**Who needs it**
- A firm that rents bench machines to contract assemblers. New operators every few weeks lean on the machine, drive it into its stops and load it in a hurry.
- It wants a benchtop glue-dispensing robot: a gantry with a rotary table, which lays beads on long strips.

**What it must do**
- Take strips up to 210 × 30 mm. Lay beads on the face, the front edge and the free end in one clamping, with the needle within 50° of square to each.
- Cover a field of 260 × 260 mm seen from above.
- Carry 2 kg at the needle and 2 kg of work on the table.
- Cross the field at 400 mm/s between beads.
- Place beads within ±0.1 mm.

**What it must fit**
- Syringe barrels 25.4 mm across, with Luer lock needles of 1/2 inch.
- Bench space 650 wide, 750 deep and 800 mm high, moving parts included, leads apart.
- At most 45 kg, so that two people can lift it.
- 230 V mains, 200 W; shop air through 4 mm tube.

**Hard use**
- Indoor workshops with dust and glue drips.
- A leaning hand (100 N) leaves no lasting bend in any cover.
- The needle doesn't drop when power fails.
- An emergency stop cuts motor power, and nothing restarts by itself (EN 60204-1).
- One person with hex keys reaches the electronics without disturbing the axes.

**Volume and cost**
- 300 a year.
- Build cost at most €2,900.

**Maker**
- A small machine builder. Its mill takes pieces up to 650 × 350 mm.
- Its fitters have no measuring machine, so squareness can't depend on their skill.

---

## What the strip asks of the axes

The needle stays upright, so the strip has to turn. Its fixture is an angle bar, 245 long and 43 deep, with a back and a sliding end stop.

For the 260 mm field I take 300 mm strokes. The rail is then 300 + 4 overrun + 44 block pitch + 42 block = 390 mm. With a 14 mm buffer at each end that is 418, and it fits a 440 mm beam. Two 27 mm columns and a 92 mm air box make the machine 586 wide.

I reckon with 3 m/s², which reaches 400 mm/s in 27 mm.

## Choices that set the layout

| Question | Taken | Rejected | Why |
|---|---|---|---|
| What moves front to back | The work, at most 9 kg on one rail near the middle | The bridge | Columns 4.3 kg, beam 1.8 kg and head 7 kg make 13 kg, on two rails 440 mm apart with a drive at each |
| Rotary shaft | Leaning 45° forward | Upright or horizontal | Upright, the free end never faces up. Horizontal, the front edge never does. At 45° all three surfaces can |
| X and Y drive | Belt, 60 mm a turn | Screw, 10 mm lead | 500 mm/s is 500 rpm with the belt and 3,000 rpm with the screw, where a 24 V stepper has little torque left |
| Z drive | Screw, 10 mm lead | Belt | A 0.5 N m brake holds 52 N through a belt pulley, against a 33 N head. Through the screw it holds about nine times the load |
| Guide | One 15 mm rail per slide | Two rails | A second rail costs money and must be set parallel |
| Frame | Extrusions and plates on dowels | Steel weldment | Welded, it has to be machined whole, and it doesn't fit the mill. In steel the two columns alone would weigh 12.6 kg |

## Heights, and the zone they cost

With the strip level, the shelf lies 323 to 348 mm above the floor. Stood on end, the fixture reaches 440. The needle tip therefore runs from 470.5 down to 320.5: a 150 mm stroke.

The underside of the Z body's bottom cap hangs at 417, so the upright fixture would strike it. The controller bars R between 40° and 145°, either way, while Y is between 30 and 165 on its scale of −41 to 263. A bridge 30 mm higher would clear the fixture, but the syringe would have to hang 30 mm further below the guide blocks. I keep the shorter lever, since no bead in the brief needs that zone. Forward of Y = 30 the fixture turns fully, and there the needle reaches the raised end.

## One channel for three slides

Beam, Y bed and Z body are sawn from one extrusion, 96 × 55 mm. It has an 8 mm floor, a hollow pedestal for the rail, a wide trough for the drive and a narrow one for the home sensor. One die serves 1,245 mm of channel per machine.

The Y bed hangs between its ends. With I ≈ 400,000 mm⁴, 100 N at mid-span bends it 0.01 mm. The syringe's 20 N acts 84 mm ahead of the Z rail. Over 44 mm of block pitch that is 38 N per block.

Polyurethane buffers end each stroke, 2 mm past the working range.

## Force against need

| Axis | Needs | Motor gives at top speed |
|---|---|---|
| Y (X needs less) | 9 kg × 3 m/s² + 5 N friction = 32 N | 0.8 N m / 9.55 mm = 84 N at 500 mm/s |
| Z | 33 N weight + 10 N acceleration + friction ≈ 50 N | 0.13 N m × 2π × 0.9 / 10 mm = 73 N at 300 mm/s |
| R | 2 kg at the fixture's end: 19.6 N × 122.5 mm × sin 45° = 1.7 N m | 3 N m at 600°/s |

All four are open-loop steppers; encoders or servos would strain the price. The belt runs close over the channel's floor. Two runs at 40 N, 17 mm from the motor's face, put 1.36 N m on a shaft rated for 1.5, at rest; running overloads it, as the last section shows.

Z's motor is bought with the ball screw as its shaft, so there is no coupling to line up. Its thrust bearings fix the screw, and a 626 bearing floats at the lower end.

R has a 5:1 planetary reducer. Driven directly at 6,400 steps a turn, one step would move the fixture's end 0.12 mm, more than half of the 0.2 mm band; the reducer makes it 0.024. Its 3 arcmin of backlash is 0.05 mm each way there. Its own output bearings carry the hub.

## A frame that lines itself up

The joints of Y bed, columns, beam, Z body, table, rotary base and fixture have two 4 mm dowels each, one in a reamed hole and one in a 4.02 mm slot that points at the first. The side members have one at each end. The fitter pushes the joint home and tightens it. The rotary unit's walls and face plate have no dowels: countersunk screws centre them, so R's tilt and squareness are to be tested.

The head's 7 kg × 3 m/s² = 21 N sways the two columns (151,000 mm⁴ each, 426 mm free) by under 0.01 mm, if their joints hold firm.

The Y motor stands under the bed and clears the tray by 6 mm. That sets the bed's height.

## Pieces and how they are made

| Family | Material | Process and what it asks |
|---|---|---|
| Sides, decks, front panel, columns, slide channels, Y and Z covers | 6063-T6 | Extruded, seven dies: constant section, open screw ports. Sawn; rail seat and rail threads milled in one set-up |
| Bulkhead, rear plate | 6061-T6 | Laser-cut plate; dowel holes in one set-up |
| Carriages, Z caps, Z plate, table, rotary walls, face plate, small blocks | 6061-T6 | Milled, mostly in two set-ups, with edge holes in jigs |
| Fixture | 6061-T6 | Milled from bar in four set-ups |
| Air box, duct, head box, rotary hood | 5052-H32, 1.52 mm | Laser-cut, folded where needed, powder coated |
| Column caps, X cover, Y end plates, end stop, R's sensor vane | Stainless 304 | Laser-cut; X cover brushed, the others tumbled |
| Hub; idler axles | Stainless 303; 42CrMo4 | Turned |
| Tray; sensor flags | DX51D; S355 | Laser-cut; flags folded and zinc plated |

At 300 a year no casting die pays. Rails, motors, reducer, drivers, supply, drag chains, air parts, switches and pendant are bought.

## Leads, air and the stop

X and Z leads climb inside the left column to a duct behind the beam. The Z leads go on to the head with the air tube, through a chain with a 40 mm bend. R's leads pass through one with a 29 mm bend on the left deck.

The stop button's first contact drops a relay, and with it the valve and the Z brake's supply, so the brake shuts. Its second contact opens the switch that feeds the drivers. Only Reset pulls the relay in again.

## Building and repairing

1. Build the X and Y slides on the bench.
2. Join bulkhead, sides, Y slide and rear plate; add the tray and front panel.
3. Add the columns and X slide, then the Z slide from the front, screwed on from behind.
4. Fit duct, the head's chain and air box, and wire the tray from above.
5. Fit the left deck, table, the table's chain and rotary unit, and the right deck last.

The X belt is tightened by a key through the air box, the Y belt by a nut behind the rear plate. Four outside screws free the right deck, over the supply and motion board.

## Against the brief

- **Face and front edge within 50°:** met, at 45°.
- **Free end within 50°:** met, at 45°, for strips of 50 to 210 mm. The end stop slides, so that each of them ends flush with the shelf's free end. It can be set for strips down to 20 mm, but those under 50 cover no M4 hole to be screwed down in: the last lies 122.5 − 78 = 44.5 mm from the free end. One more, 25 mm from that end, would hold them from 30 mm; it isn't in the model yet. With a fixed stop the shelf would run on past much shorter strips, beside the needle, and its corner would strike the syringe's lower ring. Flush, the corner rises at most 35 mm × sin 45° = 25 mm above the needle's tip, and the lower ring sits 28.5 mm above it.
- **Strip 210 × 30:** met; the shelf is 245 × 35, and the end stop takes 30.5 of its length.
- **Field:** met, 300 × 300, with the fixture within 40° of level, where face and front edge are laid. From 40° to 145° Y is barred from 30 to 165, but only the free end is laid upright. With Y at 0, the end of a strip set flush lies 150 to 171 mm behind the bulkhead and the needle 148, so Y runs from 148 − 171 = −23 to 148 − 150 = −2.
- **Loading in a hurry:** missed. Each strip is screwed down through holes of its own; a quick clamp that clears the needle must be added.
- **Payloads and 400 mm/s:** the motors have the force, by the sums above, but X's and Y's shafts are overloaded until supported as below; acceleration under load to be tested.
- **±0.1 mm:** to be tested. R's backlash takes 0.05 of it; the other errors have still to be added up. Lost steps go unnoticed until the next homing, so the controller must check home between strips.
- **Barrels and needles:** met; the holder is bored 25.6.
- **Space:** met: under 590 wide with the head's chain at the right, 662 deep with Y at the rear, 719 high.
- **Mass:** about 41 kg by estimate; to be weighed.
- **230 V and 4 mm air:** met by the supply and fittings chosen.
- **200 W:** missed at full output. The supply gives up to 211 W at 24 V, and then draws somewhat more from the mains. The drivers' current must be capped to suit, the force table redone and the draw measured.
- **Dust and drips:** to be tested. Covers and block wipers are the slides' only seals.
- **Leaning hand:** met for the slides' covers. At 100 N the X and Y covers see about 25 MPa and the Z cover about 35, well under yield. They clear their carriages by 1.5 mm. X's 6 mm steel plate bends 100 × 482³ / (48 × 193,000 × 1,390) = 0.9 mm, and Y's 12 mm high aluminium section 100 × 525³ / (48 × 69,000 × 4,900) = 0.9 mm, so a hand on their middle doesn't stall an axis. On the Y cover's edge twist comes on top, which is yet to be reckoned. Extruded covers 6 and 7 mm high would touch at 30 to 40 N. The sheet covers are to be tested, above all the duct's free edges.
- **Needle on power failure:** once shut, the brake holds 0.5 N m against 0.053. How far the needle sinks while it shuts isn't shown, and must be worked out from its closing time.
- **Stop and EN 60204-1:** the circuit is laid out for it; to be tested.
- **Access:** met. The left deck is slower, because the chain's end and R's leads come off first.
- **Mill:** met; the longest milled piece, a column, is 584 × 132 mm.
- **€2,900:** not costed; it must be before release. The shared channel, single rails and open-loop steppers serve it.
- **Driven into its stops:** missed for X and Y. In a crash at the motor's end, full current adds up to 125 N to the belt's own 80, and 205 N × 17 mm puts 3.5 N m on a motor shaft rated for 1.5. For Z, the motor's 280 N must be checked against its thrust bearings' rating.

One more point is open. With one rail under the table, 2 kg at the fixture's right end twists the blocks with 20 N × 140 mm = 2.8 N m. How far the strip's end then sinks has to be found from the blocks' stiffness and counted in the ±0.1 mm.

## To do next

Besides the open points above, one change holds up the release, and the model that follows doesn't have it yet.

Support the X and Y pulleys at their outer ends as well, so that neither a crash nor ordinary running overloads the motor shafts. Less current won't do: close to the motor, a start toward it already puts up to (80 + 32) N × 17 mm = 1.9 N m on the shaft. The shaft ends 2 mm inside the pulley's outer face. So a motor with a longer shaft has to be found, and a bearing and its bracket worked out that clear belt and carriage. The bracket must also line itself up, because a third bearing out of line bends the shaft.

design.py (build123d, millimetres) builds the pieces and their assembly, and ends with product, the parts list, where each made piece names the folder of its shop programs. Part 1 of 4:

FILE: design.py
"""Benchtop dispensing robot: X and Z on a fixed bridge, Y under an inclined rotary table."""

import functools
import math

from build123d import *


# ---------------------------------------------------------------- standards
PITCH = {3: 0.5, 4: 0.7, 5: 0.8, 6: 1.0, 8: 1.25}
CLEAR = {3: 3.4, 4: 4.5, 5: 5.5, 6: 6.6, 8: 9.0}
COUNTERBORE = {3: (6.2, 3.3), 4: (7.6, 4.3), 5: (9.8, 5.3)}
LEAD_IN = 0.5
DOWEL_D, DOWEL_L, DOWEL_IN = 4, 10, 6  # ISO 2338 m6 in H7 holes: they set the axes square to each other
DOWEL_ROOM = DOWEL_L - DOWEL_IN + 1
DOWEL_SLOT_W, DOWEL_PLAY = 4.02, 0.5  # the second dowel of each pair enters a slot that points at the first
SHEET, BEND_R = 1.52, 1.6
FOLD = SHEET + BEND_R
PLATE, THICK_PLATE = 9.525, 12.7
CLINCH_HOLE, CLINCH_HOLE_M4 = 4.2, 5.4  # self-clinching nuts and standoffs, M3 and M4
UP, DOWN, LEFT, RIGHT, FRONT, BACK = (0, 0, 1), (0, 0, -1), (-1, 0, 0), (1, 0, 0), (0, -1, 0), (0, 1, 0)
HANDS = (-1, 1)

# ---------------------------------------------------------------- base
HALF_W, BASE_L, BASE_Z, DECK_Z = 220, 525, 18, 125
SIDE_TOP_W, SIDE_WALL, SIDE_FLANGE, LEDGE_W, LEDGE_Z = 25.5, 5, 10, 32, 107.5
T_SLOT_IN, T_SLOT_W = 16, 6
SIDE_END_HOLES, SIDE_DOWEL = [(15, 113), (18, 23)], (21.5, LEDGE_Z)  # in from the outer face, height
# The decks are the base's lids. With its four outside screws out, a deck tilts up and slides out: the right by a screw in its lifting thread, the left by its cable way.
DECK_X, DECK_T, DECK_UNDER, DECK_TILT = (50, HALF_W - SIDE_TOP_W), 5, 115.5, 7.5
DECK_RIBS, DECK_RIB_W, DECK_FOOT_W, DECK_PLAY = (60, 130), 10, 11, 0.5
DECK_SCREW_Z, DECK_SCREWS_Y, DECK_END_HOLE, DECK_LIFT = 112.5, (45, 262.5, 480), (DECK_RIBS[0], 119.5), (75, 500)
DECK_PIN_L, DECK_PIN_IN = 16, 9
TRAY_T, TRAY_HOLE_IN, TRAY_HOLES_Y, FEET_Y = 1.9, 16, (70, 262.5, 455), (28, 497)
TRAY_Z, FOOT_D = BASE_Z - TRAY_T, 32
PANEL_HALF, PANEL_WALL, PANEL_LIP = HALF_W - PLATE, 3, 2
FLAT_Y, NOSE_Y, NOSE_UNDER, FASCIA_Y, PANEL_SLOPE = -24, -75, 75, -55, 30
NOSE_Z = DECK_Z - (FLAT_Y - NOSE_Y) * math.tan(math.radians(PANEL_SLOPE))
PANEL_PORTS = [(-29, 115.5), (-69, 81), (-49, 24)]
CAP_HOLES = [(-THICK_PLATE / 2, z) for z in (45, 95)]
BUTTON_X, BUTTON_PITCH, BUTTON_DOWN = 9.5, 48, 29.5
BUTTON_HOLE, STOP_HOLE = 19.5, 16.5  # for 19 mm push buttons and a 16 mm stop button
BUTTONS_X, STOP_X = [BUTTON_X + k * BUTTON_PITCH for k in (0, 1, 3)], BUTTON_X + 2 * BUTTON_PITCH
SLOPE_AT = Pos(0, FLAT_Y, DECK_Z) * Rot(PANEL_SLOPE, 0, 0) * Pos(0, -BUTTON_DOWN, 0)
FASCIA_Z, SOCKET_X, ROCKER_X, ROCKER_CUT = 40, -134.5, 120, (28, 22)
DSUB_PITCH, DSUB_CUT, DSUB_SHELL, DSUB_FLANK = 25, (20.5, 11.4, 3.35), (19.3, 10.7, 3), 10  # D-sub size E, IEC 60807: panel cut-out and rear shell
BULKHEAD_WINDOWS = [((112, 64), (-122, 64)), ((112, 34), (122, 79))]  # size and middle
MAINS_HOLE, FAN_OPENING, INLET_CUT = 25, 56, (28, 32)
TRAY_FRONT, TRAY_VENT, TRAY_VENTS_Y, TRAY_VENT_PITCH, TRAY_VENTS = -26, (40, 5), 35, 12, 12
REAR_Z, FAN_X, FAN_PITCH, GUARD_T, INLET_X, INLET_PITCH, IO_X = 66, -120, 50, 0.8, 160, 36, 85

# ---------------------------------------------------------------- bridge
COLUMN_Y, COLUMN_W, COLUMN_D, COLUMN_Z, COLUMN_TOP = 288, 27, 132, 30, 614
COLUMN_INNER, COLUMN_OUTER, COLUMN_END, COLUMN_WEB = 4, 4, 7, (77, 80)  # walls
COLUMN_GROOVE_X, COLUMN_GROOVES_Y = 18, (12, 50, 90, 120)
COLUMN_BOLTS = [(y, z) for y in (22, 110) for z in (45, 90)]
COLUMN_DOWELS = [(34, 45), (98, 90)]
COLUMN_CAP_HOLES = [(17, COLUMN_END / 2), (17, COLUMN_D - COLUMN_END / 2)]
WAY_Y, WAY_LOW, WAY_HIGH, WAY_SIZE = 96, 67.5, 572, (18, 28)  # cable way in the left column
DUCT_HALF, DUCT_HOLES, DUCT_WAY, GROMMET_HOLE = 50, (236, 32), (-188, 385), 20
DUCT_VENT, DUCT_VENT_Z, DUCT_VENT_PITCH = (4, 44), -8, 10
COLUMN_ACCESS = {6: 11, 4: 8.5}  # holes in the outer wall that pass the screws and their key
LEFT_CAP_LAP = 16

# ---------------------------------------------------------------- the slide that X, Y and Z share
# Its own frame: x across, y along the travel, z out from the channel's back.
CHANNEL_HALF, CHANNEL_H, CHANNEL_FLOOR, CHANNEL_WALL = 48, 55, 8, 4
PORTS, PORT_BEAD = [(-43, 51), (43, 51)], 4.5
FLOOR_HOLES, FLOOR_DOWELS = [(-34, 4), (34, 4)], [(-43, 4), (25, 4)]
RAIL_X, RAIL_Z, PEDESTAL_W, RAIL_SEAT = -18, 39.5, 20, 0.5
RAIL_W, RAIL_H, RAIL_PITCH = 15, 10, 40  # miniature guide, size 15
BLOCK_W, BLOCK_L, BLOCK_H, BLOCK_HOLES, BLOCK_PITCH = 32, 42, 16, (25, 20), 44
OVERRUN, BUFFER, BUFFER_SLEEVE = 2, (28, 14, 9.5), 8
DRIVE_X, SENSOR_X, SENSOR_L, SENSOR_HOLES = 18, -36, 18, [(1.5, 7.5), (1.5, 14.5)]
CARRIAGE_Z, CARRIAGE_T, CARRIAGE_L = RAIL_Z + BLOCK_H, 8, 96
SHOULDER_W, SHOULDER_H = 3.5, 1.5  # under the carriage, for the blocks' reference faces
CHEEK, CHEEK_Z = (40, 53), 74
CHEEK_X = sum(CHEEK) / 2
FLAG_Y, FLAG_W, FLAG_TIP, FLAG_HOLES_X = -50.5, 8, 17.5, (-27.5, -20.5)
COVER_HALF, COVER_FLAT, COVER_Z, COVER_BACK, COVER_SCREW = 38.5, 28, 71, 65, 15
COVER_LAND, Y_COVER_RIB = 10, (18, 4)  # stiffen the covers against a leaning hand
XY_TRAVEL, Z_TRAVEL = 300, 150
XY_RAIL, Z_RAIL = (travel + 2 * OVERRUN + BLOCK_PITCH + BLOCK_L for travel in (XY_TRAVEL, Z_TRAVEL))

# Belt drive of X and Y: HTD 3M, 20 teeth, 60 mm a turn
# The belt runs close over the floor, so its 2 x 40 N pull 17 from the motor's face: 1.36 N m, of the 1.5 that the shaft is rated for.
BELT_PITCH, BELT_W, BELT_BACK, BELT_Z, PULLEY_TEETH, PULLEY_R, PULLEY_Y = 3, 15, 1.2, 9.5, 20, 9.17, 190.5
MOTOR_END = {"X": 1, "Y": -1}  # the idler, at the other end, is tightened from outside: through the air box and through the rear plate
TOOTH_R, TOOTH_H = 0.85, 1.15
PULLEY_Z, PULLEY_H, FLANGE_R, FLANGE_T = BELT_Z - 1.5, BELT_W + 3, 12, 1
IDLER_BORE, IDLER_SEAT, IDLER_WINDOW = 9.5, (10.99, 5), (26, 31)
AXLE_D, AXLE_FOOT_D, AXLE_PRESS, AXLE_FOOT, AXLE_COLLAR_D, AXLE_SHOULDER, AXLE_THREAD = 5, 8, 0.03, 7, 10, (6.8, 0.5), 7
IDLER_BLOCK_T, IDLER_BLOCK_HALF, IDLER_BLOCK_Y, IDLER_SLOTS_Y, IDLER_PLAY = 7.5, 17, (-24, 43), (21, 34), 3
JACK_Z, JACK_ROD_L, JACK_ROD_OUT = -IDLER_BLOCK_T / 2, 120, 8
CLAMP_FACE, CLAMP_T, CLAMP_L, CLAMP_HOLE_Y, CLAMP_SCREW_Z, CLAMP_PLATE_T = DRIVE_X - PULLEY_R - BELT_BACK, 8.6, 42, 11, 30, 4.5
GROOVE_W, GROOVE_DEPTH, GROOVES = 1.9, 1.3, 12
CLAMP_KEY_HOLE = COLUMN_ACCESS[4]  # passes the clamp's screws and their key
CLAMP_HOLES = [(CLAMP_FACE - CLAMP_T / 2, h * CLAMP_HOLE_Y) for h in HANDS]
NEMA23, NEMA23_BOLTS, NEMA23_PILOT, NEMA23_L, NEMA23_FLANGE = 56.4, 47.14, 38.1, 56, 5
NEMA17, NEMA17_BOLTS, NEMA17_PILOT, NEMA17_L = 42.3, 31, 22, 48

# X
BEAM_Y, BEAM_Z, HEAD_X = COLUMN_Y + COVER_BACK, 564, -141
X_COVER_HALF, X_COVER_SCREW = 246, 241
X_CHEEK, X_MOUNT, X_MOUNT_SUNK, X_DOWEL_Y = (CHEEK[0], 62), (56, 41), 6, -3  # the Z slide is screwed on from behind, above and below the beam
X_AT = Location(Plane((0, BEAM_Y, BEAM_Z), x_dir=DOWN, z_dir=FRONT))
X_CAR = X_AT * Pos(0, HEAD_X, 0)

# Y
BED_Y, BED_Z, TABLE_START = 220, 80, -111  # the stroke's middle, and the table's place on it
Y_COVER_HALF, Y_COVER_Z, Y_COVER_PORT = 57.5, 77, (53.5, 73)
Y_CHEEK, Y_CHEEK_Z, TABLE_HOLE_X, TABLE_HOLE_PITCH = (59, 70.5), 80, 64, 32
TABLE_T, TABLE_Y = 10, (-101, 139)
TABLE_DOWELS = [(h * TABLE_HOLE_X, h * TABLE_HOLE_PITCH / 2) for h in HANDS]
Y_AT = Pos(0, BED_Y, BED_Z)
Y_CAR = Y_AT * Pos(0, TABLE_START, 0)
TABLE_AT = Y_CAR * Pos(0, 0, Y_CHEEK_Z)

# Z
Z_HALF, Z_MID, Z_CAP_T, Z_LUG, Z_COVER_SCREW = 140, 567, 10, 8, 135.7
Z_COVER_PLAY = 0.3  # at each end: the sawn cover goes in between the caps of the sawn body
Z_HOME, Z_PLATE_DROP = 78, 50  # the carriage's middle, and the plate's origin below it
Z_SADDLE_HALF, Z_CHEEK_Y, Z_LEG_Z = 38, (-75, -8), 58
Z_RAIL_Y = Z_HOME - Z_TRAVEL / 2
Z_AT = Location(Plane((HEAD_X, BEAM_Y - CHEEK_Z, Z_MID), x_dir=RIGHT, z_dir=FRONT))
Z_CAR = Z_AT * Pos(0, Z_HOME, 0)
# The motor's shaft is the ball screw, 10 x 10. Its power-off brake holds 0.5 N m; the loaded head, 33 N, asks 0.053
SCREW_X, SCREW_Z, SCREW_D, SCREW_LEAD, FLOATING_SEAT = 20, 29, 10, 10, (19, 7.5)
NEMA17_CORNER, BRAKE_D, BRAKE_L, MOTOR_SOCKET_Z, BRAKE_SOCKET_Z, SOCKET_PROUD = 4.5, 40, 30, -41, -64, 6
HOUSING_Y, HOUSING_L, HOUSING_HALF, HOUSING_SEAT, HOUSING_BORE = 49, 11, 21, 2.5, 14
HOUSING_HOLES = [(SCREW_X + h * 8, HOUSING_Y + HOUSING_L / 2) for h in HANDS]
PAD_HALF, PAD_Y, PAD_Z, PAD_R = 18, 42, 7, 6.5  # the housing's pad, milled with the rail's seat
NOTCH_HALF, NOTCH_Y, NOTCH_R = 9, 91, 5  # open to the top: the sockets of motor and brake slide in along it
NUT_Y, NUT_BLOCK_L, NUT_BLOCK_HALF, NUT_BLOCK_BACK = -52, 18, (15.5, 18.5), 15
NUT_D, NUT_FLANGE, NUT_FLANGE_T, NUT_BOLTS, NUT_FLOAT = 23, (40, 25), 6, 32, 0.5
NUT_HOLES = [(NUT_BOLTS / 2 * math.cos(math.radians(a)), NUT_BOLTS / 2 * math.sin(math.radians(a))) for a in (30, 150, 210, 330)]
NUT_BLOCK_HOLES = [(SCREW_X + h * 11, NUT_Y + NUT_BLOCK_L / 2 + k * 4.5) for h in HANDS for k in HANDS]
Z_SENSOR_WAY, BUSH_HOLE = (SENSOR_X, 108), 10
SCREW_AT = Z_AT * Pos(SCREW_X, 0, SCREW_Z) * Rot(-90, 0, 0)
# Front plate and syringe holder
Z_PLATE_HALF, Z_PLATE_Y, Z_PLATE_T, Z_PLATE_PITCH = 53.5, (-98, 102), 10, 35  # its spare holes set it one or two pitches lower
HOLDER_PITCH, HOLDER_HOLE = 20, -18.5  # the holder can be set one hole higher or lower, to suit needle and work
HOLDER_T, HOLDER_HALF, HOLDER_FOOT, HOLDER_Y = 8, 24, 10, (-89.5, -48.5, -10.5)
SYRINGE_OUT, BARREL_D, LUER_D = 47, 25.6, 11  # 30 and 50 cc barrel, 25.4 across, with its Luer lock collar
NEEDLE_DROP = 35  # from the barrel's shoulder on the lower ring to the tip of a 1/2 inch needle
UPPER_RING, LOWER_RING = (9, 27, 6), (6.5, 11, 5)  # thickness, reach past the syringe's axis, corner
Z_PLATE_AT = Z_CAR * Pos(0, -Z_PLATE_DROP, CHEEK_Z)
HOLDER_AT = Z_PLATE_AT * Pos(0, 0, Z_PLATE_T)
HEAD_AIR = (118, -40)  # the syringe's air outlet, in the head box's left side
HEAD_BOX_Y, HEAD_BOX_DEPTH, HEAD_BOX_LAP, HEAD_BOX_HOLES = 67, 72, 9, (78, 112)

# ---------------------------------------------------------------- rotary unit
# Its own frame lies on the table top, at the front of the side walls.
ROTARY_Y, ROTARY_L, ROTARY_HALF, ROTARY_BASE_T, ROTARY_H = -43.5, 255, 56.5, 8, 154.5
WALL_T, WALL_L, WALL_FRONT, TILT = 12, 150, 82.5, 45
WALL_FOOT_HOLES, WALL_SKIN_HOLES = (30, 125), [(48, 55), (135, 55)]
WALL_WINDOW, WALL_WINDOW_AT = (52, 92), (96, 74)
SKIN_VENT, SKIN_VENTS_AT, SKIN_VENT_PITCH, SKIN_VENTS, SEAM = (50, 4), (210, 85), 9, 6, 0.4
ROTARY_BOLTS = [(h * 34, y) for h in HANDS for y in (8, 166)]
ROTARY_DOWELS = [(-34, 28), (34, 146)]
SHIELD_GAP, SHIELD_H, SHIELD_RETURN, SHIELD_HOLES = 2.5, 80, 26, [(14, 22), (14, 64)]
TOP_LIP, TOP_FRONT, TOP_HOLES = 18, 73.5, [(92, 144), (135, 144)]
SKIN_FOOT_HOLE, REAR_HOLE_X, ROTARY_WAY = (235, ROTARY_BASE_T / 2), 35, (166, 30)
HUB_UP_SLOPE, FACE_T, FACE_Y, FACE_HOLES_Y = 66.5, 12, (-46, 32), (-35, 10)
REDUCER_L, REDUCER_RATIO, SHAFT_D, SHAFT_END, KEY = 53, 5, 12, 26, (4, 20, 14)
INPUT_SCREW = (4, -8.5, 9 - REDUCER_L)
HUB_Z, HUB_NECK_D, HUB_FLANGE, HUB_FLANGE_D, HUB_D, HUB_TOP, HUB_SET_Z = -6, 24, (7, 10.5), 40, 28, 32, 20
KEYWAY_DEPTH = 1.8
VANE_R, VANE_HOLES = 27, [(16.3 * math.cos(math.radians(a)), 16.3 * math.sin(math.radians(a))) for a in (45, 135, 225, 315)]
R_SENSOR_Y, R_SENSOR_PITCH = -37.5, 19
FIXTURE_HALF, FIXTURE_DEPTH, FIXTURE_UNDER, FIXTURE_T, FIXTURE_BACK = 122.5, 43, -14, 7, 8
FIXTURE_CORNER, FIXTURE_RELIEF = 4, (0.4, 24.5)
END_STOP, STRIP_L = (30.5, 30, 4), 210  # it slides, so that every strip ends flush with the free end, where the shelf's corner stays under the syringe's lower ring
FIXTURE_RIM, FIXTURE_BOSS, FIXTURE_PITCH, FIXTURE_HOLES = 2, (31, 54, 15.5), 19.5, range(-5, 5)
FIXTURE_DOWELS = [(10 * math.cos(math.radians(a)), 10 * math.sin(math.radians(a))) for a in (135, 315)]
FIXTURE_SCREWS = [(-10, 0), (0, 10), (10, 0)]
ROTARY_AT = TABLE_AT * Pos(0, ROTARY_Y, TABLE_T)
FACE_ON_WALL = Pos(0, 0, WALL_FRONT) * Rot(TILT, 0, 0) * Pos(0, HUB_UP_SLOPE, 0)
R_AT = ROTARY_AT * FACE_ON_WALL

# ---------------------------------------------------------------- drag chains
LINK, TONGUE_L, TONGUE_T = 18, 20, 3
X_CHAIN = dict(width=40, height=19, bend=7, lower=11, upper=9)
Y_CHAIN = dict(width=26, height=15, bend=5, lower=20, upper=2)
X_CHAIN_AT = Pos(52, 320, BEAM_Z + CHANNEL_HALF)
Y_CHAIN_AT = Pos(-93, 29, DECK_Z) * Rot(0, 0, -90)
DECK_WAY, DECK_WAY_SIZE = (-93, 428), (16, 26)
BRACKET_Y, BRACKET_HOLES_Y, BRACKET_REACH = (-58, -20), (-53, -43), 36

# ---------------------------------------------------------------- air box
# Its own frame: the middle of the front face's top edge.
AIR_HALF, AIR_H, AIR_D = 46, 213, 125
AIR_AT = Pos(-HALF_W - COLUMN_W - AIR_HALF, 280, COLUMN_TOP)
AIR_ITEMS_X, GAUGE_Z, SUCK_Z, REGULATOR_Z = -1.5, -50.5, -107.5, -165.5
GAUGE_HOLE, SUCK_HOLE, REGULATOR_HOLE, FITTING_HOLE = 40.4, 12.2, 30.4, 10.2
AIR_FITTINGS, AIR_CAP_HOLE = [(-10, 20), (-8, 50)], (36, 14)
AIR_BOLTS, AIR_WAY = [(y, z) for y in (36, 68) for z in (-135, -30)], (104, -160)
AIR_INLET, AIR_WAY_D = (-17, 105), 25
AIR_LID_HOLES, VALVE_AT, VALVE_HOLES = [(-35, 42), (-35, 104)], (8, 76), [(-8, 12), (8, 32)]

# ---------------------------------------------------------------- electronics on the tray
SUPPLY_AT, SUPPLY_HOLES = Pos(125, 365, BASE_Z), (50, 150)
DRIVERS_X, DRIVERS_Y, DRIVER_PITCH = -128, {"R": 410, "X": 305, "Z": 200, "Y": 95}, 112
EARTH_STUDS = [(x, 495) for x in (170, 145, 120, 95)]
PANEL_RIB = (9, 10)
REAR_BOND, DECK_BOND, PANEL_BOND = (105, BASE_L, 40), (DECK_RIBS[1], 490, DECK_UNDER), (165, FASCIA_Y + PANEL_RIB[0], 62)
SIDE_BOND, BULKHEAD_BOND = (HALF_W - SIDE_FLANGE, 470, 90), (187, 0, 66)
CLIPS_X, CLIPS_Y, CLIPS_Z = HALF_W - SIDE_WALL, (80, 215, 440), 67.5
STANDOFF_L, BOARD_SIZE, BOARD_T = 10, (146, 160), 1.6
BOARD_AT = Pos(117, 160, TRAY_Z + STANDOFF_L)
BOARD_HOLES = [(x, y) for x in (-68, 68) for y in (-75, 0, 75)]
BOARD_PLUGS = {
    "R power": (-54, 73), "X power": (-41, 73), "Z power": (-28, 73), "Y power": (-15, 73), "supply": (12, 73),
    "fan": (67, 60), "stop": (67, 44), "valve": (67, 28), "brake": (67, 14), "pendant": (67, -18), "io": (67, -52),
    "R step": (-67, 27), "X step": (-67, 14), "Z step": (-67, -14), "Y step": (-67, -27),
    "R home": (-54, -74), "X home": (-41, -74), "Z home": (-28, -74), "Y home": (-15, -74), "buttons": (12, -74)}

# ---------------------------------------------------------------- teach pendant
PENDANT_AT = Pos(-171, 15, DECK_Z) * Rot(0, 0, -2)
PENDANT_OUTLINE = [(37, 0, 8), (37, 88, 50), (55, 122, 25), (55, 214, 24)]  # half width, length, corner radius
PENDANT_SEAM, PENDANT_H, PENDANT_PLUG_Z, KEY_PITCH = 10, 25, 14, (14.5, 12.6)
KEY_W, WIDE_KEY_W, TOP_KEYS_AT = 12.4, 17.5, (21, 121)


# ================================================================ features
def seat(point, out):
    """A place on a face, with its z pointing out of the work."""
    return Location(Plane(point, z_dir=out))


def on_z(points, z):
    return [(x, y, z) for x, y in points]


def on_y(points, y):
    return [(x, y, z) for x, z in points]


def on_x(points, x):
    return [(x, y, z) for y, z in points]


def square(pitch_x, pitch_y=None, x=0, y=0):
    return [(x + h * pitch_x / 2, y + k * (pitch_y or pitch_x) / 2) for h in HANDS for k in HANDS]


def block(x, y, z, mode=Mode.ADD):
    """A box between two values of x, y and z."""
    with Locations(tuple(sum(span) / 2 for span in (x, y, z))):
        Box(*(abs(b - a) for a, b in (x, y, z)), mode=mode)


def outline(points, plane=Plane.XY):
    """A sketch through corners (x, y) or (x, y, radius)."""
    with BuildSketch() as sketch:
        with BuildLine():
            Polyline([p[:2] for p in points], close=True)
        make_face()
        for x, y, radius in (p for p in points if len(p) == 3):
            fillet(sketch.vertices().sort_by_distance((x, y, 0))[0], radius)
    face = sketch.face()
    return plane * (face if face.normal_at().Z > 0 else -face)


def both_sides(half):
    """The corners of an outline that is symmetric about x = 0."""
    return [*half, *((-x, *rest) for x, *rest in reversed(half))]


def turned(profile):
    """A solid of revolution about z from (diameter, z) corners."""
    with BuildPart() as part:
        revolve(outline([(d / 2, z) for d, z in profile], Plane.XZ), Axis.Z)
    return part.part


def rod(*steps):
    """A stepped round bar from (diameter, z from, z to)."""
    return turned([(0, steps[0][1]), *((d, z) for d, *ends in steps for z in ends), (0, steps[-1][2])])


def put(solid, points, out=UP, mode=Mode.ADD):
    with Locations([seat(p, out) for p in points]):
        add(solid, mode=mode)


def holes(profile, points, out):
    """Holes of a (diameter, depth) profile, sunk from the points against the direction out."""
    put(turned([(0, 0), *((d, -depth) for d, depth in profile)]), points, out, Mode.SUBTRACT)


def drill(d, depth, points, out=UP):
    holes([(d, 0), (d, depth), (0, depth)], points, out)


def tap(d, depth, points, out=UP):
    """Blind threads, with the tap drill's run-out and point under them."""
    core, floor = round(d - PITCH[d], 1), depth + 2 * PITCH[d]
    holes([(d, 0), (d, depth), (core, depth), (core, floor), (0, floor + core / 2 * math.tan(math.radians(20)))], points, out)


def counterbore(d, depth, points, out=UP, sunk=None):
    head, sunk = COUNTERBORE[d][0], sunk or COUNTERBORE[d][1]
    holes([(head, 0), (head, sunk), (CLEAR[d], sunk), (CLEAR[d], depth), (0, depth)], points, out)


def countersink(d, depth, points, out=UP):
    """For ISO 10642 heads."""
    head = 2.24 * d
    holes([(head, 0), (CLEAR[d], (head - CLEAR[d]) / 2), (CLEAR[d], depth), (0, depth)], points, out)


def bore(d, depth, points, out=UP):
    """An H7 seat with its lead-in."""
    holes([(d + 2 * LEAD_IN, 0), (d, LEAD_IN), (d, depth), (0, depth)], points, out)


def dowel_hole(depth, points, out=UP):
    """Blind and reamed H7, with the drill's run-out and point under it."""
    core, floor = DOWEL_D - 0.2, depth + 0.5
    holes([(DOWEL_D + 2 * LEAD_IN, 0), (DOWEL_D, LEAD_IN), (DOWEL_D, depth), (core, depth), (core, floor), (0, floor + core / 2 * math.tan(math.radians(20)))], points, out)


def dowel_slot(pair, out=UP):
    """The slot for the second of two dowels, with its lead-in."""
    first, second = map(Vector, pair)
    for width, depth, taper in ((DOWEL_SLOT_W, DOWEL_ROOM, 0), (DOWEL_SLOT_W + 2 * LEAD_IN, LEAD_IN, 45)):
        with BuildSketch(Plane(second, x_dir=first - second, z_dir=-Vector(out)), mode=Mode.PRIVATE) as slot:
            SlotCenterToCenter(2 * DOWEL_PLAY, width)
        extrude(slot.sketch, depth, taper=taper, mode=Mode.SUBTRACT)


def d_shape(size, plane=Plane.XY):
    """The outline of a D-sub shell or its cut-out, the wide side up."""
    width, height, radius = size
    wide = width / 2 - radius + radius / math.tan(math.radians(45 - DSUB_FLANK / 2))
    return outline(both_sides([(wide - height * math.tan(math.radians(DSUB_FLANK)), -height / 2, radius), (wide, height / 2, radius)]), plane)


def window(size, radius, depth, points, out=UP, across=RIGHT):
    """Openings with round corners; size[0] lies along across."""
    for point in points:
        with BuildSketch(Plane(point, x_dir=across, z_dir=out), mode=Mode.PRIVATE) as opening:
            RectangleRounded(*size, radius) if radius < min(size) / 2 else SlotOverall(max(size), min(size), rotation=90 * (size[1] > size[0]))
        extrude(opening.sketch, -depth, mode=Mode.SUBTRACT)


def fold(corner, toward, up, width, reach):
    """A right-angle flange in sheet. corner: the middle of its outer corner line, which the flat runs toward."""
    with BuildSketch(Plane(corner, x_dir=toward, z_dir=Vector(toward).cross(Vector(up))), mode=Mode.PRIVATE) as section:
        with Locations((-FOLD, FOLD)):
            Circle(FOLD)
            Circle(BEND_R, mode=Mode.SUBTRACT)
            Rectangle(FOLD, FOLD, align=(Align.MIN, Align.MAX), mode=Mode.INTERSECT)
        with Locations((0, FOLD)):
            Rectangle(SHEET, reach - FOLD, align=(Align.MAX, Align.MIN))
    extrude(section.sketch, width / 2, both=True)


def screw_ports(centres, d, bead, openings):
    """Beads and open screw ports of an extrusion, at the tap's core size; openings: the way each one opens."""
    core = round(d - PITCH[d], 1)
    with Locations(centres):
        Circle(bead)
        Circle(core / 2, mode=Mode.SUBTRACT)
    with Locations([Pos(*c) * Rot(0, 0, angle) for c, angle in zip(centres, openings)]):
        Rectangle(bead + 0.5, core / 2, align=(Align.MIN, Align.CENTER), mode=Mode.SUBTRACT)


def at(place, x=0, y=0, z=0):
    """A point of a frame, in the product's coordinates."""
    return tuple(round(v, 4) for v in (place * Pos(x, y, z)).position)


def way(place, direction=UP):
    return tuple(round(v, 6) for v in (place * Pos(*direction)).position - place.position)


def chain_radius(chain):
    return round(LINK / 2 / math.sin(math.pi / 2 / chain["bend"]), 1)


def chain_top(chain):
    return 2 * chain_radius(chain) + chain["height"]


def chain_holes(chain, run):
    """The two screw holes in the end bracket of the lower or upper run."""
    return [(-chain[run] * LINK - TONGUE_L + 6, h * (chain["width"] / 2 - 7.5)) for h in HANDS]


def rail_holes(length, middle=0):
    count = math.ceil(length / RAIL_PITCH)
    return [(RAIL_X, middle + (k - (count - 1) / 2) * RAIL_PITCH) for k in range(count)]


def buffer_holes(length, middle=0):
    return [(RAIL_X, middle + h * (length + BUFFER[1]) / 2) for h in HANDS]


def sensor_holes(home):
    return [(SENSOR_X + x, home + FLAG_Y + y) for x, y in SENSOR_HOLES]


def motor_screws(axis):
    return square(NEMA23_BOLTS, None, DRIVE_X, MOTOR_END[axis] * PULLEY_Y)


def idler_screws(axis):
    return [(DRIVE_X, MOTOR_END[axis] * (y - PULLEY_Y)) for y in IDLER_SLOTS_Y]


def seen_from(place, points):
    """Points of the product, in the coordinates of a frame."""
    return [at(place.inverse(), *p) for p in points]


BLOCK_SCREWS = [p for h in HANDS for p in square(*BLOCK_HOLES, RAIL_X, h * BLOCK_PITCH / 2)]
FLAG_SCREWS = [(x, FLAG_Y) for x in FLAG_HOLES_X]
SENSOR_WAY = (SENSOR_X, -165)
Z_MOUNT_SCREWS = square(*(2 * v for v in X_MOUNT))
Z_MOUNT_DOWELS = [(h * X_MOUNT[0], X_DOWEL_Y) for h in HANDS]
Z_PLATE_SCREWS = square(2 * CHEEK_X, Z_PLATE_PITCH)
TABLE_SCREWS = square(2 * TABLE_HOLE_X, 2 * TABLE_HOLE_PITCH)
HOLDER_SCREWS = [(0, HOLDER_HOLE - k * HOLDER_PITCH) for k in range(3)]
UPPER_RING_SCREWS = [(h * (HOLDER_HALF - 8), HOLDER_T / 2) for h in HANDS]
LOWER_RING_SCREWS = [(h * HOLDER_FOOT / 2, HOLDER_T / 2) for h in HANDS]
SIDE_SCREWS = [(h * (HALF_W - inward), z) for h in HANDS for inward, z in SIDE_END_HOLES]
BED_SCREWS = [(x, BED_Z + z) for x, z in FLOOR_HOLES]
SIDE_DOWELS = [(h * (HALF_W - SIDE_DOWEL[0]), SIDE_DOWEL[1]) for h in HANDS]
BED_DOWELS = [(x, BED_Z + z) for x, z in FLOOR_DOWELS]
DECK_END_SCREWS = [(h * DECK_END_HOLE[0], DECK_END_HOLE[1]) for h in HANDS]
DECK_PINS = [(h * DECK_RIBS[0], DECK_UNDER - DOWEL_D / 2) for h in HANDS]
TRAY_SCREWS = [(h * (HALF_W - TRAY_HOLE_IN), y) for h in HANDS for y in TRAY_HOLES_Y]
FEET = [(h * (HALF_W - TRAY_HOLE_IN), y) for h in HANDS for y in FEET_Y]
X_JACK = (COVER_BACK - JACK_Z, BEAM_Z - DRIVE_X)
BEAM_SCREWS = [(COVER_BACK - z, BEAM_Z - x) for x, z in PORTS + FLOOR_HOLES]
BEAM_DOWELS = [(COVER_BACK - z, BEAM_Z - x) for x, z in FLOOR_DOWELS]
DRIVER_SCREWS = [(DRIVERS_X + h * DRIVER_PITCH / 2, y) for h in HANDS for y in DRIVERS_Y.values()]
SUPPLY_SCREWS = square(*SUPPLY_HOLES, *at(SUPPLY_AT)[:2])
STANDOFFS = [at(BOARD_AT, *p)[:2] for p in BOARD_HOLES]
FACE_SCREWS = [at(FACE_ON_WALL, 0, y, -FACE_T / 2)[1:] for y in FACE_HOLES_Y]
WALL_FOOT_SCREWS = [(h * (ROTARY_HALF - WALL_T / 2), y) for h in HANDS for y in WALL_FOOT_HOLES]
R_SENSOR_SCREWS = [(h * R_SENSOR_PITCH / 2, R_SENSOR_Y) for h in HANDS]
X_CHAIN_FIXED = [at(X_CHAIN_AT, *p) for p in chain_holes(X_CHAIN, "lower")]
X_CHAIN_MOVING = [at(X_CHAIN_AT, *p, chain_top(X_CHAIN) + SHEET) for p in chain_holes(X_CHAIN, "upper")]
Y_CHAIN_FIXED = [at(Y_CHAIN_AT, *p) for p in chain_holes(Y_CHAIN, "lower")]
Y_CHAIN_MOVING = [at(Y_CHAIN_AT, *p, 2 * chain_radius(Y_CHAIN)) for p in chain_holes(Y_CHAIN, "upper")]
COLUMN_AT = {h: Pos(h * HALF_W, COLUMN_Y, 0) for h in HANDS}


# ================================================================ base
def side_member(hand):
    """Extruded side of the base; x = 0 is its outer face."""
    ribs = [p for z in sorted({z for _, z in COLUMN_BOLTS}, reverse=True)
            for p in ((SIDE_WALL, z + 7, 1), (SIDE_FLANGE, z + 7, 1), (SIDE_FLANGE, z - 7, 1), (SIDE_WALL, z - 7, 1))]
    slot = [(-T_SLOT_W / 2, 0), (-T_SLOT_W / 2, 2), (-5, 2), (-5, 6.5), (5, 6.5), (5, 2), (T_SLOT_W / 2, 2), (T_SLOT_W / 2, 0)]
    corners = [(0, BASE_Z, 1), (0, DECK_Z, 1), *((T_SLOT_IN + d, DECK_Z - z) for d, z in slot), (SIDE_TOP_W, DECK_Z, 0.5),
               (SIDE_TOP_W, LEDGE_Z), (LEDGE_W, LEDGE_Z, 1), (LEDGE_W, LEDGE_Z - SIDE_WALL, 1), (17, LEDGE_Z - SIDE_WALL, 1), (17, LEDGE_Z, 1), (SIDE_WALL, LEDGE_Z, 2), *ribs,
               (SIDE_WALL, BASE_Z + SIDE_FLANGE, 2), (SIDE_TOP_W, BASE_Z + SIDE_FLANGE, 1), (SIDE_TOP_W, BASE_Z, 1)]
    with BuildPart() as side:
        extrude(outline([(-hand * d, *rest) for d, *rest in corners], Plane.XZ), -BASE_L)
        for y, out in ((0, FRONT), (BASE_L, BACK)):
            tap(5, 14, [(-hand * d, y, z) for d, z in SIDE_END_HOLES], out)
            dowel_hole(DOWEL_IN, [(-hand * SIDE_DOWEL[0], y, SIDE_DOWEL[1])], out)
        counterbore(4, SIDE_TOP_W, [(0, y, DECK_SCREW_Z) for y in DECK_SCREWS_Y], (hand, 0, 0))
        drill(4, SIDE_FLANGE, [(-hand * TRAY_HOLE_IN, y, BASE_Z) for y in TRAY_HOLES_Y], DOWN)
        drill(8, SIDE_FLANGE, [(-hand * TRAY_HOLE_IN, y, BASE_Z) for y in FEET_Y], DOWN)
        drill(6, SIDE_FLANGE, [(0, COLUMN_Y + y, z) for y, z in COLUMN_BOLTS], (hand, 0, 0))
        dowel_hole(DOWEL_IN, [(0, COLUMN_Y + y, z) for y, z in COLUMN_DOWELS], (hand, 0, 0))
        if hand < 0:
            window(WAY_SIZE, 6, SIDE_WALL, [(0, COLUMN_Y + WAY_Y, WAY_LOW)], LEFT, BACK)
        else:
            tap(4, 6, [(-SIDE_FLANGE, *SIDE_BOND[1:])], LEFT)  # earth
    return side.part


def make_left_side():
    return side_member(-1)


def make_right_side():
    return side_member(1)


def deck(hand):
    """Extruded plate. Its foot stands on the side's ledge, and its inner rib on a pin in the bulkhead."""
    (inner, outer), under, half = DECK_X, DECK_Z - DECK_T, DECK_RIB_W / 2
    ribs = [p for x in DECK_RIBS for p in ((x - half, under, 1.5), (x - half, DECK_UNDER, 0.5), (x + half, DECK_UNDER, 0.5), (x + half, under, 1.5))]
    corners = [(inner, DECK_Z, 0.5), (inner, under, 0.5), *ribs, (outer - DECK_FOOT_W, under, 2), (outer - DECK_FOOT_W, LEDGE_Z, 1), (outer, LEDGE_Z, 1), (outer, DECK_Z, 0.5)]
    with BuildPart() as plate:
        extrude(outline([(hand * x, *rest) for x, *rest in corners], Plane.XZ.offset(-BASE_L)), BASE_L - DECK_PLAY)
        drill(4, DECK_FOOT_W, [(hand * outer, y, DECK_SCREW_Z) for y in DECK_SCREWS_Y], (hand, 0, 0))
        tap(3, 9, [(hand * DECK_END_HOLE[0], BASE_L, DECK_END_HOLE[1])], BACK)
        if hand < 0:
            drill(3, DECK_T, Y_CHAIN_FIXED)
            window(DECK_WAY_SIZE, 8, DECK_T, [(*DECK_WAY, DECK_Z)])
        else:
            drill(4, DECK_T, [(*DECK_LIFT, DECK_Z)])
            tap(4, 6, [DECK_BOND], DOWN)  # earth
    return plate.part


def make_left_deck():
    return deck(-1)


def make_right_deck():
    return deck(1)


def frame_holes(thickness, out):
    """What the bulkhead and the rear plate share: holes for the screws and dowels of the sides and the Y bed."""
    for d, points in ((5, SIDE_SCREWS), (4, BED_SCREWS)):
        drill(CLEAR[d], thickness, on_y(points, out[1] * thickness), out)
    bore(DOWEL_D, thickness, on_y(SIDE_DOWELS + BED_DOWELS[:1], 0), (0, -out[1], 0))
    dowel_slot(on_y(BED_DOWELS, 0), (0, -out[1], 0))


def make_bulkhead():
    with BuildPart() as plate:
        block((-PANEL_HALF, PANEL_HALF), (-THICK_PLATE, 0), (BASE_Z, DECK_Z - PANEL_LIP))
        for size, middle in BULKHEAD_WINDOWS:
            window(size, 10, THICK_PLATE, on_y([middle], 0), BACK)
        drill(MAINS_HOLE, THICK_PLATE, [(ROCKER_X, 0, FASCIA_Z)], BACK)  # the mains cores have a bush of their own, behind the rocker
        frame_holes(THICK_PLATE, FRONT)
        dowel_hole(DECK_PIN_IN, on_y(DECK_PINS, 0), BACK)
        drill(4, THICK_PLATE, [BULKHEAD_BOND], BACK)
        for h in HANDS:
            tap(4, 12, on_x(CAP_HOLES, h * PANEL_HALF), (h, 0, 0))
    return plate.part


def make_rear_plate():
    with BuildPart() as plate:
        block((-HALF_W, HALF_W), (0, PLATE), (BASE_Z, DECK_Z))
        frame_holes(PLATE, BACK)
        drill(CLEAR[3], PLATE, on_y(DECK_END_SCREWS, PLATE), BACK)
        drill(CLEAR[4], PLATE, [(DRIVE_X, PLATE, BED_Z + JACK_Z)], BACK)
        drill(FAN_OPENING, PLATE, [(FAN_X, PLATE, REAR_Z)], BACK)
        window(INLET_CUT, 3.5, PLATE, [(INLET_X, PLATE, REAR_Z)], BACK)  # IEC 60320 C14 inlet with fuse drawer
        extrude(d_shape(DSUB_CUT, Plane((IO_X, PLATE, REAR_Z), LEFT, BACK)), -PLATE, mode=Mode.SUBTRACT)
        drill(4, PLATE, on_y([*square(FAN_PITCH, None, FAN_X, REAR_Z), REAR_BOND[::2]], PLATE), BACK)
        drill(3, PLATE, [(x + h * pitch / 2, PLATE, REAR_Z) for x, pitch in ((INLET_X, INLET_PITCH), (IO_X, DSUB_PITCH)) for h in HANDS], BACK)
    return plate.part


def nose(inset):
    """The front's outline from the flat on top round to the fascia, moved inward by inset."""
    shift = inset * math.tan(math.radians(PANEL_SLOPE / 2))
    drop = inset * math.tan(math.radians(45 - PANEL_SLOPE / 2))
    return [(FLAT_Y + shift, DECK_Z - inset, 8 - inset), (NOSE_Y + inset, NOSE_Z - drop, 7 - inset), (NOSE_Y + inset, NOSE_UNDER + inset, 4 - inset),
            (FASCIA_Y + inset, NOSE_UNDER + inset, 2 + inset), (FASCIA_Y + inset, BASE_Z + inset, 4 - inset)]


def make_front_panel():
    lip = [(0, DECK_Z - PANEL_LIP), (-THICK_PLATE - 3, DECK_Z - PANEL_LIP), (-THICK_PLATE - 4, DECK_Z - PANEL_WALL)]
    with BuildPart() as panel:
        with BuildSketch(Plane.YZ):
            add(outline([(0, DECK_Z), *nose(0), (-20, BASE_Z), (-20, BASE_Z + PANEL_WALL), *nose(PANEL_WALL)[::-1], *lip[::-1]]))
            screw_ports(PANEL_PORTS, 4, 4.5, (-60, 45, 45))
            with Locations(PANEL_BOND[1:]):
                RectangleRounded(PANEL_RIB[0] - 1, PANEL_RIB[1], 0.5, align=(Align.MAX, Align.CENTER))
        extrude(amount=PANEL_HALF, both=True)
        tap(4, 6, [PANEL_BOND], BACK)  # earth
        for h in HANDS:
            drill(4, 12, on_x(PANEL_PORTS, h * PANEL_HALF), (h, 0, 0))
        drill(BUTTON_HOLE, PANEL_WALL, [at(SLOPE_AT, x) for x in BUTTONS_X], way(SLOPE_AT))
        drill(STOP_HOLE, PANEL_WALL, [at(SLOPE_AT, STOP_X)], way(SLOPE_AT))
        window(ROCKER_CUT, 1.7, PANEL_WALL, [(ROCKER_X, FASCIA_Y, FASCIA_Z)], FRONT)
        extrude(d_shape(DSUB_CUT, Plane((SOCKET_X, FASCIA_Y, FASCIA_Z), RIGHT, FRONT)), -PANEL_WALL, mode=Mode.SUBTRACT)
        drill(3, PANEL_WALL, [(SOCKET_X + h * DSUB_PITCH / 2, FASCIA_Y, FASCIA_Z) for h in HANDS], FRONT)
    return panel.part


def make_corner_cap():
    with BuildPart() as cap:
        extrude(outline([(0, DECK_Z), *nose(-0.5)[:3], (FASCIA_Y - 0.5, NOSE_UNDER - 0.5, 3.5), (FASCIA_Y - 0.5, BASE_Z, 3), (0, BASE_Z)], Plane.YZ), PLATE / 2, both=True)
        drill(CLEAR[4], PLATE, on_x(PANEL_PORTS + CAP_HOLES, PLATE / 2), RIGHT)
    return cap.part


def make_tray():  # it stays in the base, and is wired and serviced from above
    with BuildPart() as tray:
        with BuildSketch(Plane.XY.offset(TRAY_Z)):
            with Locations((0, (BASE_L + PLATE + TRAY_FRONT) / 2)):
                RectangleRounded(2 * HALF_W - 2, BASE_L + PLATE - TRAY_FRONT, 4)
            with Locations((BOARD_AT.position.X, TRAY_VENTS_Y)), GridLocations(TRAY_VENT_PITCH, 0, TRAY_VENTS, 1):
                SlotOverall(*TRAY_VENT, rotation=90, mode=Mode.SUBTRACT)
            with Locations([(h * HALF_W, y) for h in HANDS for y in FEET_Y]):
                SlotCenterToCenter(2 * TRAY_HOLE_IN, FOOT_D + 2, mode=Mode.SUBTRACT)
        extrude(amount=TRAY_T)
        for d, points in ((CLEAR[4], TRAY_SCREWS + SUPPLY_SCREWS), (CLINCH_HOLE_M4, DRIVER_SCREWS + EARTH_STUDS), (CLINCH_HOLE, STANDOFFS)):
            drill(d, TRAY_T, on_z(points, BASE_Z))
    return tray.part


def make_motion_board():
    with BuildPart() as board:
        with BuildSketch():
            Rectangle(*BOARD_SIZE)
            with Locations(BOARD_HOLES):
                Circle(1.6, mode=Mode.SUBTRACT)
        extrude(amount=BOARD_T)
    return board.part


# ================================================================ bridge
def column(hand):
    """Hollow extrusion; x = 0 is its inner face and y = 0 its front."""
    inner, outer = (-hand, 0, 0), (hand, 0, 0)
    with BuildPart() as post:
        with BuildSketch(Plane.XY.offset(COLUMN_Z)):
            with Locations((hand * COLUMN_W / 2, COLUMN_D / 2)):
                RectangleRounded(COLUMN_W, COLUMN_D, 1)
            for y0, y1 in ((COLUMN_END, COLUMN_WEB[0]), (COLUMN_WEB[1], COLUMN_D - COLUMN_END)):
                with Locations((hand * (COLUMN_W + COLUMN_INNER - COLUMN_OUTER) / 2, (y0 + y1) / 2)):
                    RectangleRounded(COLUMN_W - COLUMN_INNER - COLUMN_OUTER, y1 - y0, 1.5, mode=Mode.SUBTRACT)
            with Locations([(hand * COLUMN_GROOVE_X, y) for y in (0, COLUMN_D)] + [(x, y) for x in (0, hand * COLUMN_W) for y in COLUMN_GROOVES_Y]):
                Rectangle(1, 1, rotation=45, mode=Mode.SUBTRACT)
        extrude(amount=COLUMN_TOP - COLUMN_Z)
        small = BEAM_SCREWS + [X_JACK] * (hand < 0)
        for d, points in ((6, COLUMN_BOLTS), (4, small)):
            drill(CLEAR[d], COLUMN_INNER, on_x(points, 0), inner)
            drill(COLUMN_ACCESS[d], COLUMN_OUTER, on_x(points, hand * COLUMN_W), outer)
        for pair in (COLUMN_DOWELS, BEAM_DOWELS):
            bore(DOWEL_D, COLUMN_INNER, on_x(pair[:1], 0), inner)
            dowel_slot(on_x(pair, 0), inner)
        drill(3, COLUMN_END, [(hand * (X_COVER_SCREW - HALF_W), 0, BEAM_Z + k * COVER_SCREW) for k in HANDS], FRONT)
        drill(4, COLUMN_END, [(hand * (DUCT_HOLES[0] - HALF_W), COLUMN_D, BEAM_Z + k * DUCT_HOLES[1]) for k in HANDS], BACK)
        tap(3, 8, [(hand * x, y, COLUMN_TOP) for x, y in COLUMN_CAP_HOLES])
        if hand < 0:
            window(WAY_SIZE, 6, COLUMN_INNER, [(0, WAY_Y, z) for z in (WAY_LOW, WAY_HIGH)], inner, BACK)
            drill(4, COLUMN_OUTER, seen_from(COLUMN_AT[-1], [at(AIR_AT, AIR_HALF, *p) for p in AIR_BOLTS]), outer)
            drill(AIR_WAY_D, COLUMN_OUTER, seen_from(COLUMN_AT[-1], [at(AIR_AT, AIR_HALF, *AIR_WAY)]), outer)
    return post.part


def make_left_column():
    return column(-1)


def make_right_column():
    return column(1)


def column_cap(hand, reach):
    with BuildPart() as cap:
        extrude(outline([(0, 0, 1), (hand * reach, 0, 1), (hand * reach, COLUMN_D, 1), (0, COLUMN_D, 1)]), SHEET)
        drill(CLEAR[3], SHEET, [(hand * x, y, SHEET) for x, y in COLUMN_CAP_HOLES])
        if hand < 0:
            drill(CLEAR[3], SHEET, [(*seen_from(COLUMN_AT[-1], [at(AIR_AT, *AIR_CAP_HOLE)])[0][:2], SHEET)])
    return cap.part


def make_left_column_cap():
    """It reaches over the air box and holds its top."""
    return column_cap(-1, COLUMN_W + LEFT_CAP_LAP)


def make_right_column_cap():
    return column_cap(1, COLUMN_W)


DUCT_AT = Pos(0, COLUMN_Y + COLUMN_D, BEAM_Z)


def make_duct():  # covers the X motor and the wiring behind the beam
    flat, reach = DUCT_HALF - FOLD, COLUMN_D - COVER_BACK + SHEET - 0.5
    with BuildPart() as duct:
        extrude(outline(both_sides([(HALF_W - 1, -flat), (HALF_W - 1, 7 - flat), (X_COVER_HALF, 7 - flat, 2), (X_COVER_HALF, flat - 7, 2),
                                    (HALF_W - 1, flat - 7), (HALF_W - 1, flat)]), Plane.XZ), -SHEET)
        for k in HANDS:
            fold((0, SHEET, k * DUCT_HALF), (0, 0, k), FRONT, 2 * HALF_W - 2, reach)
        drill(CLEAR[4], SHEET, on_y(square(*(2 * v for v in DUCT_HOLES)), 0), FRONT)
        drill(GROMMET_HOLE, SHEET, seen_from(DUCT_AT, [(*DUCT_WAY, BEAM_Z + DUCT_HALF)]))
        window(DUCT_VENT, 2, SHEET, [(PULLEY_Y + DUCT_VENT_PITCH * k, 0, DUCT_VENT_Z) for k in range(-3, 3)], FRONT)
    return duct.part

# ================================================================ slides
def channel(start, end, rail, middle, home):
    """The extrusion of all three slides, with the holes for its rail, buffers, sensor and ends."""
    inside, top = CHANNEL_HALF - CHANNEL_WALL, RAIL_Z + RAIL_SEAT
    left, right = RAIL_X - PEDESTAL_W / 2, RAIL_X + PEDESTAL_W / 2
    with BuildSketch(Plane.XZ.offset(-start), mode=Mode.PRIVATE) as section:
        add(outline([(-CHANNEL_HALF, 0, 1), (CHANNEL_HALF, 0, 1), (CHANNEL_HALF, CHANNEL_H, 1), (inside, CHANNEL_H), (inside, CHANNEL_FLOOR),
                     (right, CHANNEL_FLOOR), (right, top, 0.5), (left, top, 0.5), (left, CHANNEL_FLOOR),
                     (-inside, CHANNEL_FLOOR), (-inside, CHANNEL_H), (-CHANNEL_HALF, CHANNEL_H, 1)]))
        with Locations((RAIL_X, (CHANNEL_FLOOR + RAIL_Z - 6.5) / 2)):
            RectangleRounded(PEDESTAL_W - 7, RAIL_Z - 6.5 - CHANNEL_FLOOR, 2, mode=Mode.SUBTRACT)
        screw_ports(PORTS, 4, PORT_BEAD, (-35, -145))
        with Locations((0, CHANNEL_H)):
            Rectangle(2 * CHANNEL_HALF, 4, align=(Align.CENTER, Align.MIN), mode=Mode.SUBTRACT)
    extrude(section.sketch, start - end)
    block((RAIL_X - RAIL_W / 2, RAIL_X + RAIL_W / 2 + 0.1), (start, end), (RAIL_Z, top), Mode.SUBTRACT)
    drill(3, 6.5, on_z(rail_holes(rail, middle), RAIL_Z))
    drill(4, 6.5, on_z(buffer_holes(rail, middle), RAIL_Z))
    drill(3, CHANNEL_FLOOR, on_z(sensor_holes(home), CHANNEL_FLOOR))
    for y, out in ((start, FRONT), (end, BACK)):
        drill(4, 12, on_y(PORTS, y), out)
        tap(4, 10, on_y(FLOOR_HOLES, y), out)


def belt_channel(axis, start, end, parked):
    channel(start, end, XY_RAIL, 0, -XY_TRAVEL / 2)
    bore(NEMA23_PILOT, CHANNEL_FLOOR, [(DRIVE_X, MOTOR_END[axis] * PULLEY_Y, 0)], DOWN)
    window(IDLER_WINDOW, 5, CHANNEL_FLOOR, [(DRIVE_X, -MOTOR_END[axis] * PULLEY_Y, 0)], DOWN)
    drill(4, CHANNEL_FLOOR, on_z(motor_screws(axis) + idler_screws(axis), 0), DOWN)
    drill(BUSH_HOLE, CHANNEL_FLOOR, [(*SENSOR_WAY, 0)], DOWN)
    drill(CLAMP_KEY_HOLE, CHANNEL_WALL, [(CHANNEL_HALF, parked + h * CLAMP_HOLE_Y, CLAMP_SCREW_Z) for h in HANDS], RIGHT)
    for y, out in ((start, FRONT), (end, BACK)):
        dowel_hole(DOWEL_IN, on_y(FLOOR_DOWELS, y), out)


def make_beam():
    with BuildPart() as beam:
        belt_channel("X", -HALF_W, HALF_W, HEAD_X)
        drill(3, CHANNEL_WALL, seen_from(X_AT, X_CHAIN_FIXED), LEFT)
    return beam.part


def make_y_bed():
    with BuildPart() as bed:
        belt_channel("Y", -BED_Y, BASE_L - BED_Y, TABLE_START)
    return bed.part


def make_z_body():
    screws, dowels = (seen_from(Z_AT, [at(X_CAR, *p, CHEEK_Z) for p in points]) for points in (Z_MOUNT_SCREWS, Z_MOUNT_DOWELS))
    with BuildPart() as body:
        channel(-Z_HALF, Z_HALF, Z_RAIL, Z_RAIL_Y, Z_HOME)
        for half, start, radius, floor in ((PAD_HALF, PAD_Y, PAD_R, PAD_Z), (NOTCH_HALF, NOTCH_Y, NOTCH_R, 0)):
            extrude(outline(both_sides([(half, start, radius), (half, Z_HALF)]), Plane((SCREW_X, 0, floor), RIGHT, UP)), CHANNEL_FLOOR - floor, mode=Mode.SUBTRACT)
        drill(4, CHANNEL_FLOOR, screws, DOWN)
        bore(DOWEL_D, CHANNEL_FLOOR, dowels[:1], DOWN)
        dowel_slot(dowels, DOWN)
        countersink(4, PAD_Z, on_z(HOUSING_HOLES, 0), DOWN)
        drill(BUSH_HOLE, CHANNEL_FLOOR, [(*Z_SENSOR_WAY, 0)], DOWN)
        for h in HANDS:
            tap(3, 6, [(h * CHANNEL_HALF, y, CHANNEL_FLOOR / 2) for y in HEAD_BOX_HOLES], (h, 0, 0))
    return body.part


def make_x_cover():
    """A steel plate, stiff enough to stay off the carriage under a leaning hand."""
    with BuildPart() as cover:
        extrude(outline(both_sides([(COVER_HALF, h * X_COVER_HALF, 2) for h in HANDS]), Plane.XY.offset(COVER_BACK)), COVER_Z - COVER_BACK)
        drill(CLEAR[3], COVER_Z - COVER_BACK, on_z(square(2 * COVER_SCREW, 2 * X_COVER_SCREW), COVER_Z))
    return cover.part


def make_z_cover():
    """Extruded, with a land under each row of screws."""
    skin, outer, inner = COVER_Z - 2, COVER_SCREW + COVER_LAND / 2, COVER_SCREW - COVER_LAND / 2
    half = [(COVER_FLAT, COVER_Z), (COVER_HALF, COVER_Z - 4, 1), (COVER_HALF, COVER_BACK), (COVER_HALF - 2.5, COVER_BACK), (COVER_HALF - 2.5, COVER_BACK + 0.8),
            (COVER_FLAT - 0.4, skin), (outer, skin), (outer, COVER_BACK), (inner, COVER_BACK), (inner, skin)]
    with BuildPart() as cover:
        extrude(outline(both_sides(half), Plane.XZ), Z_HALF - Z_COVER_PLAY, both=True)
        drill(CLEAR[3], COVER_Z - COVER_BACK, on_z(square(2 * COVER_SCREW, 2 * Z_COVER_SCREW), COVER_Z))
    return cover.part


def make_y_cover():
    x, z = Y_COVER_PORT
    ports = [(h * x, z) for h in HANDS]
    with BuildPart() as cover:
        with BuildSketch(Plane.XZ):
            add(outline(both_sides([(x - 0.5, Y_COVER_Z), (x, Y_COVER_Z - 0.4), (x + 0.5, Y_COVER_Z), (Y_COVER_HALF, Y_COVER_Z, 1),
                                    (Y_COVER_HALF, COVER_BACK, 1), (x, COVER_BACK), (x, Y_COVER_Z - 2.5)])))
            screw_ports(ports, 3, 3.2, (-20, -160))
            with Locations([(h * Y_COVER_RIB[0], COVER_BACK) for h in HANDS]):
                RectangleRounded(Y_COVER_RIB[1], Y_COVER_Z - COVER_BACK - 1, 0.5, align=(Align.CENTER, Align.MIN))
        extrude(amount=-BASE_L)
        for y, out in ((0, FRONT), (BASE_L, BACK)):
            drill(3, 10, on_y(ports, y), out)
    return cover.part


def make_y_end_plate():
    with BuildPart() as plate:
        with BuildSketch(Plane.XZ):
            add(outline(both_sides([(Y_COVER_HALF, DECK_Z - BED_Z), (Y_COVER_HALF, Y_COVER_Z, 1)])))
            with Locations(PORTS):
                Circle(CLEAR[4] / 2, mode=Mode.SUBTRACT)
            with Locations([(h * Y_COVER_PORT[0], Y_COVER_PORT[1]) for h in HANDS]):
                Circle(CLEAR[3] / 2, mode=Mode.SUBTRACT)
        extrude(amount=SHEET)
    return plate.part


EAR_Y = FLAG_Y - FLAG_W / 2 - 0.5


def eared(half):
    """The outline of the X and Y carriages; the ear carries the flag."""
    end = CARRIAGE_L / 2
    return [(half, -end, 2), (half, end, 2), (-half, end, 2), (-half, -end, 2), (SENSOR_X + 1, -end, 4), (SENSOR_X + 1, EAR_Y, 2), (RAIL_X + 3, EAR_Y, 2), (RAIL_X + 3, -end, 4)]
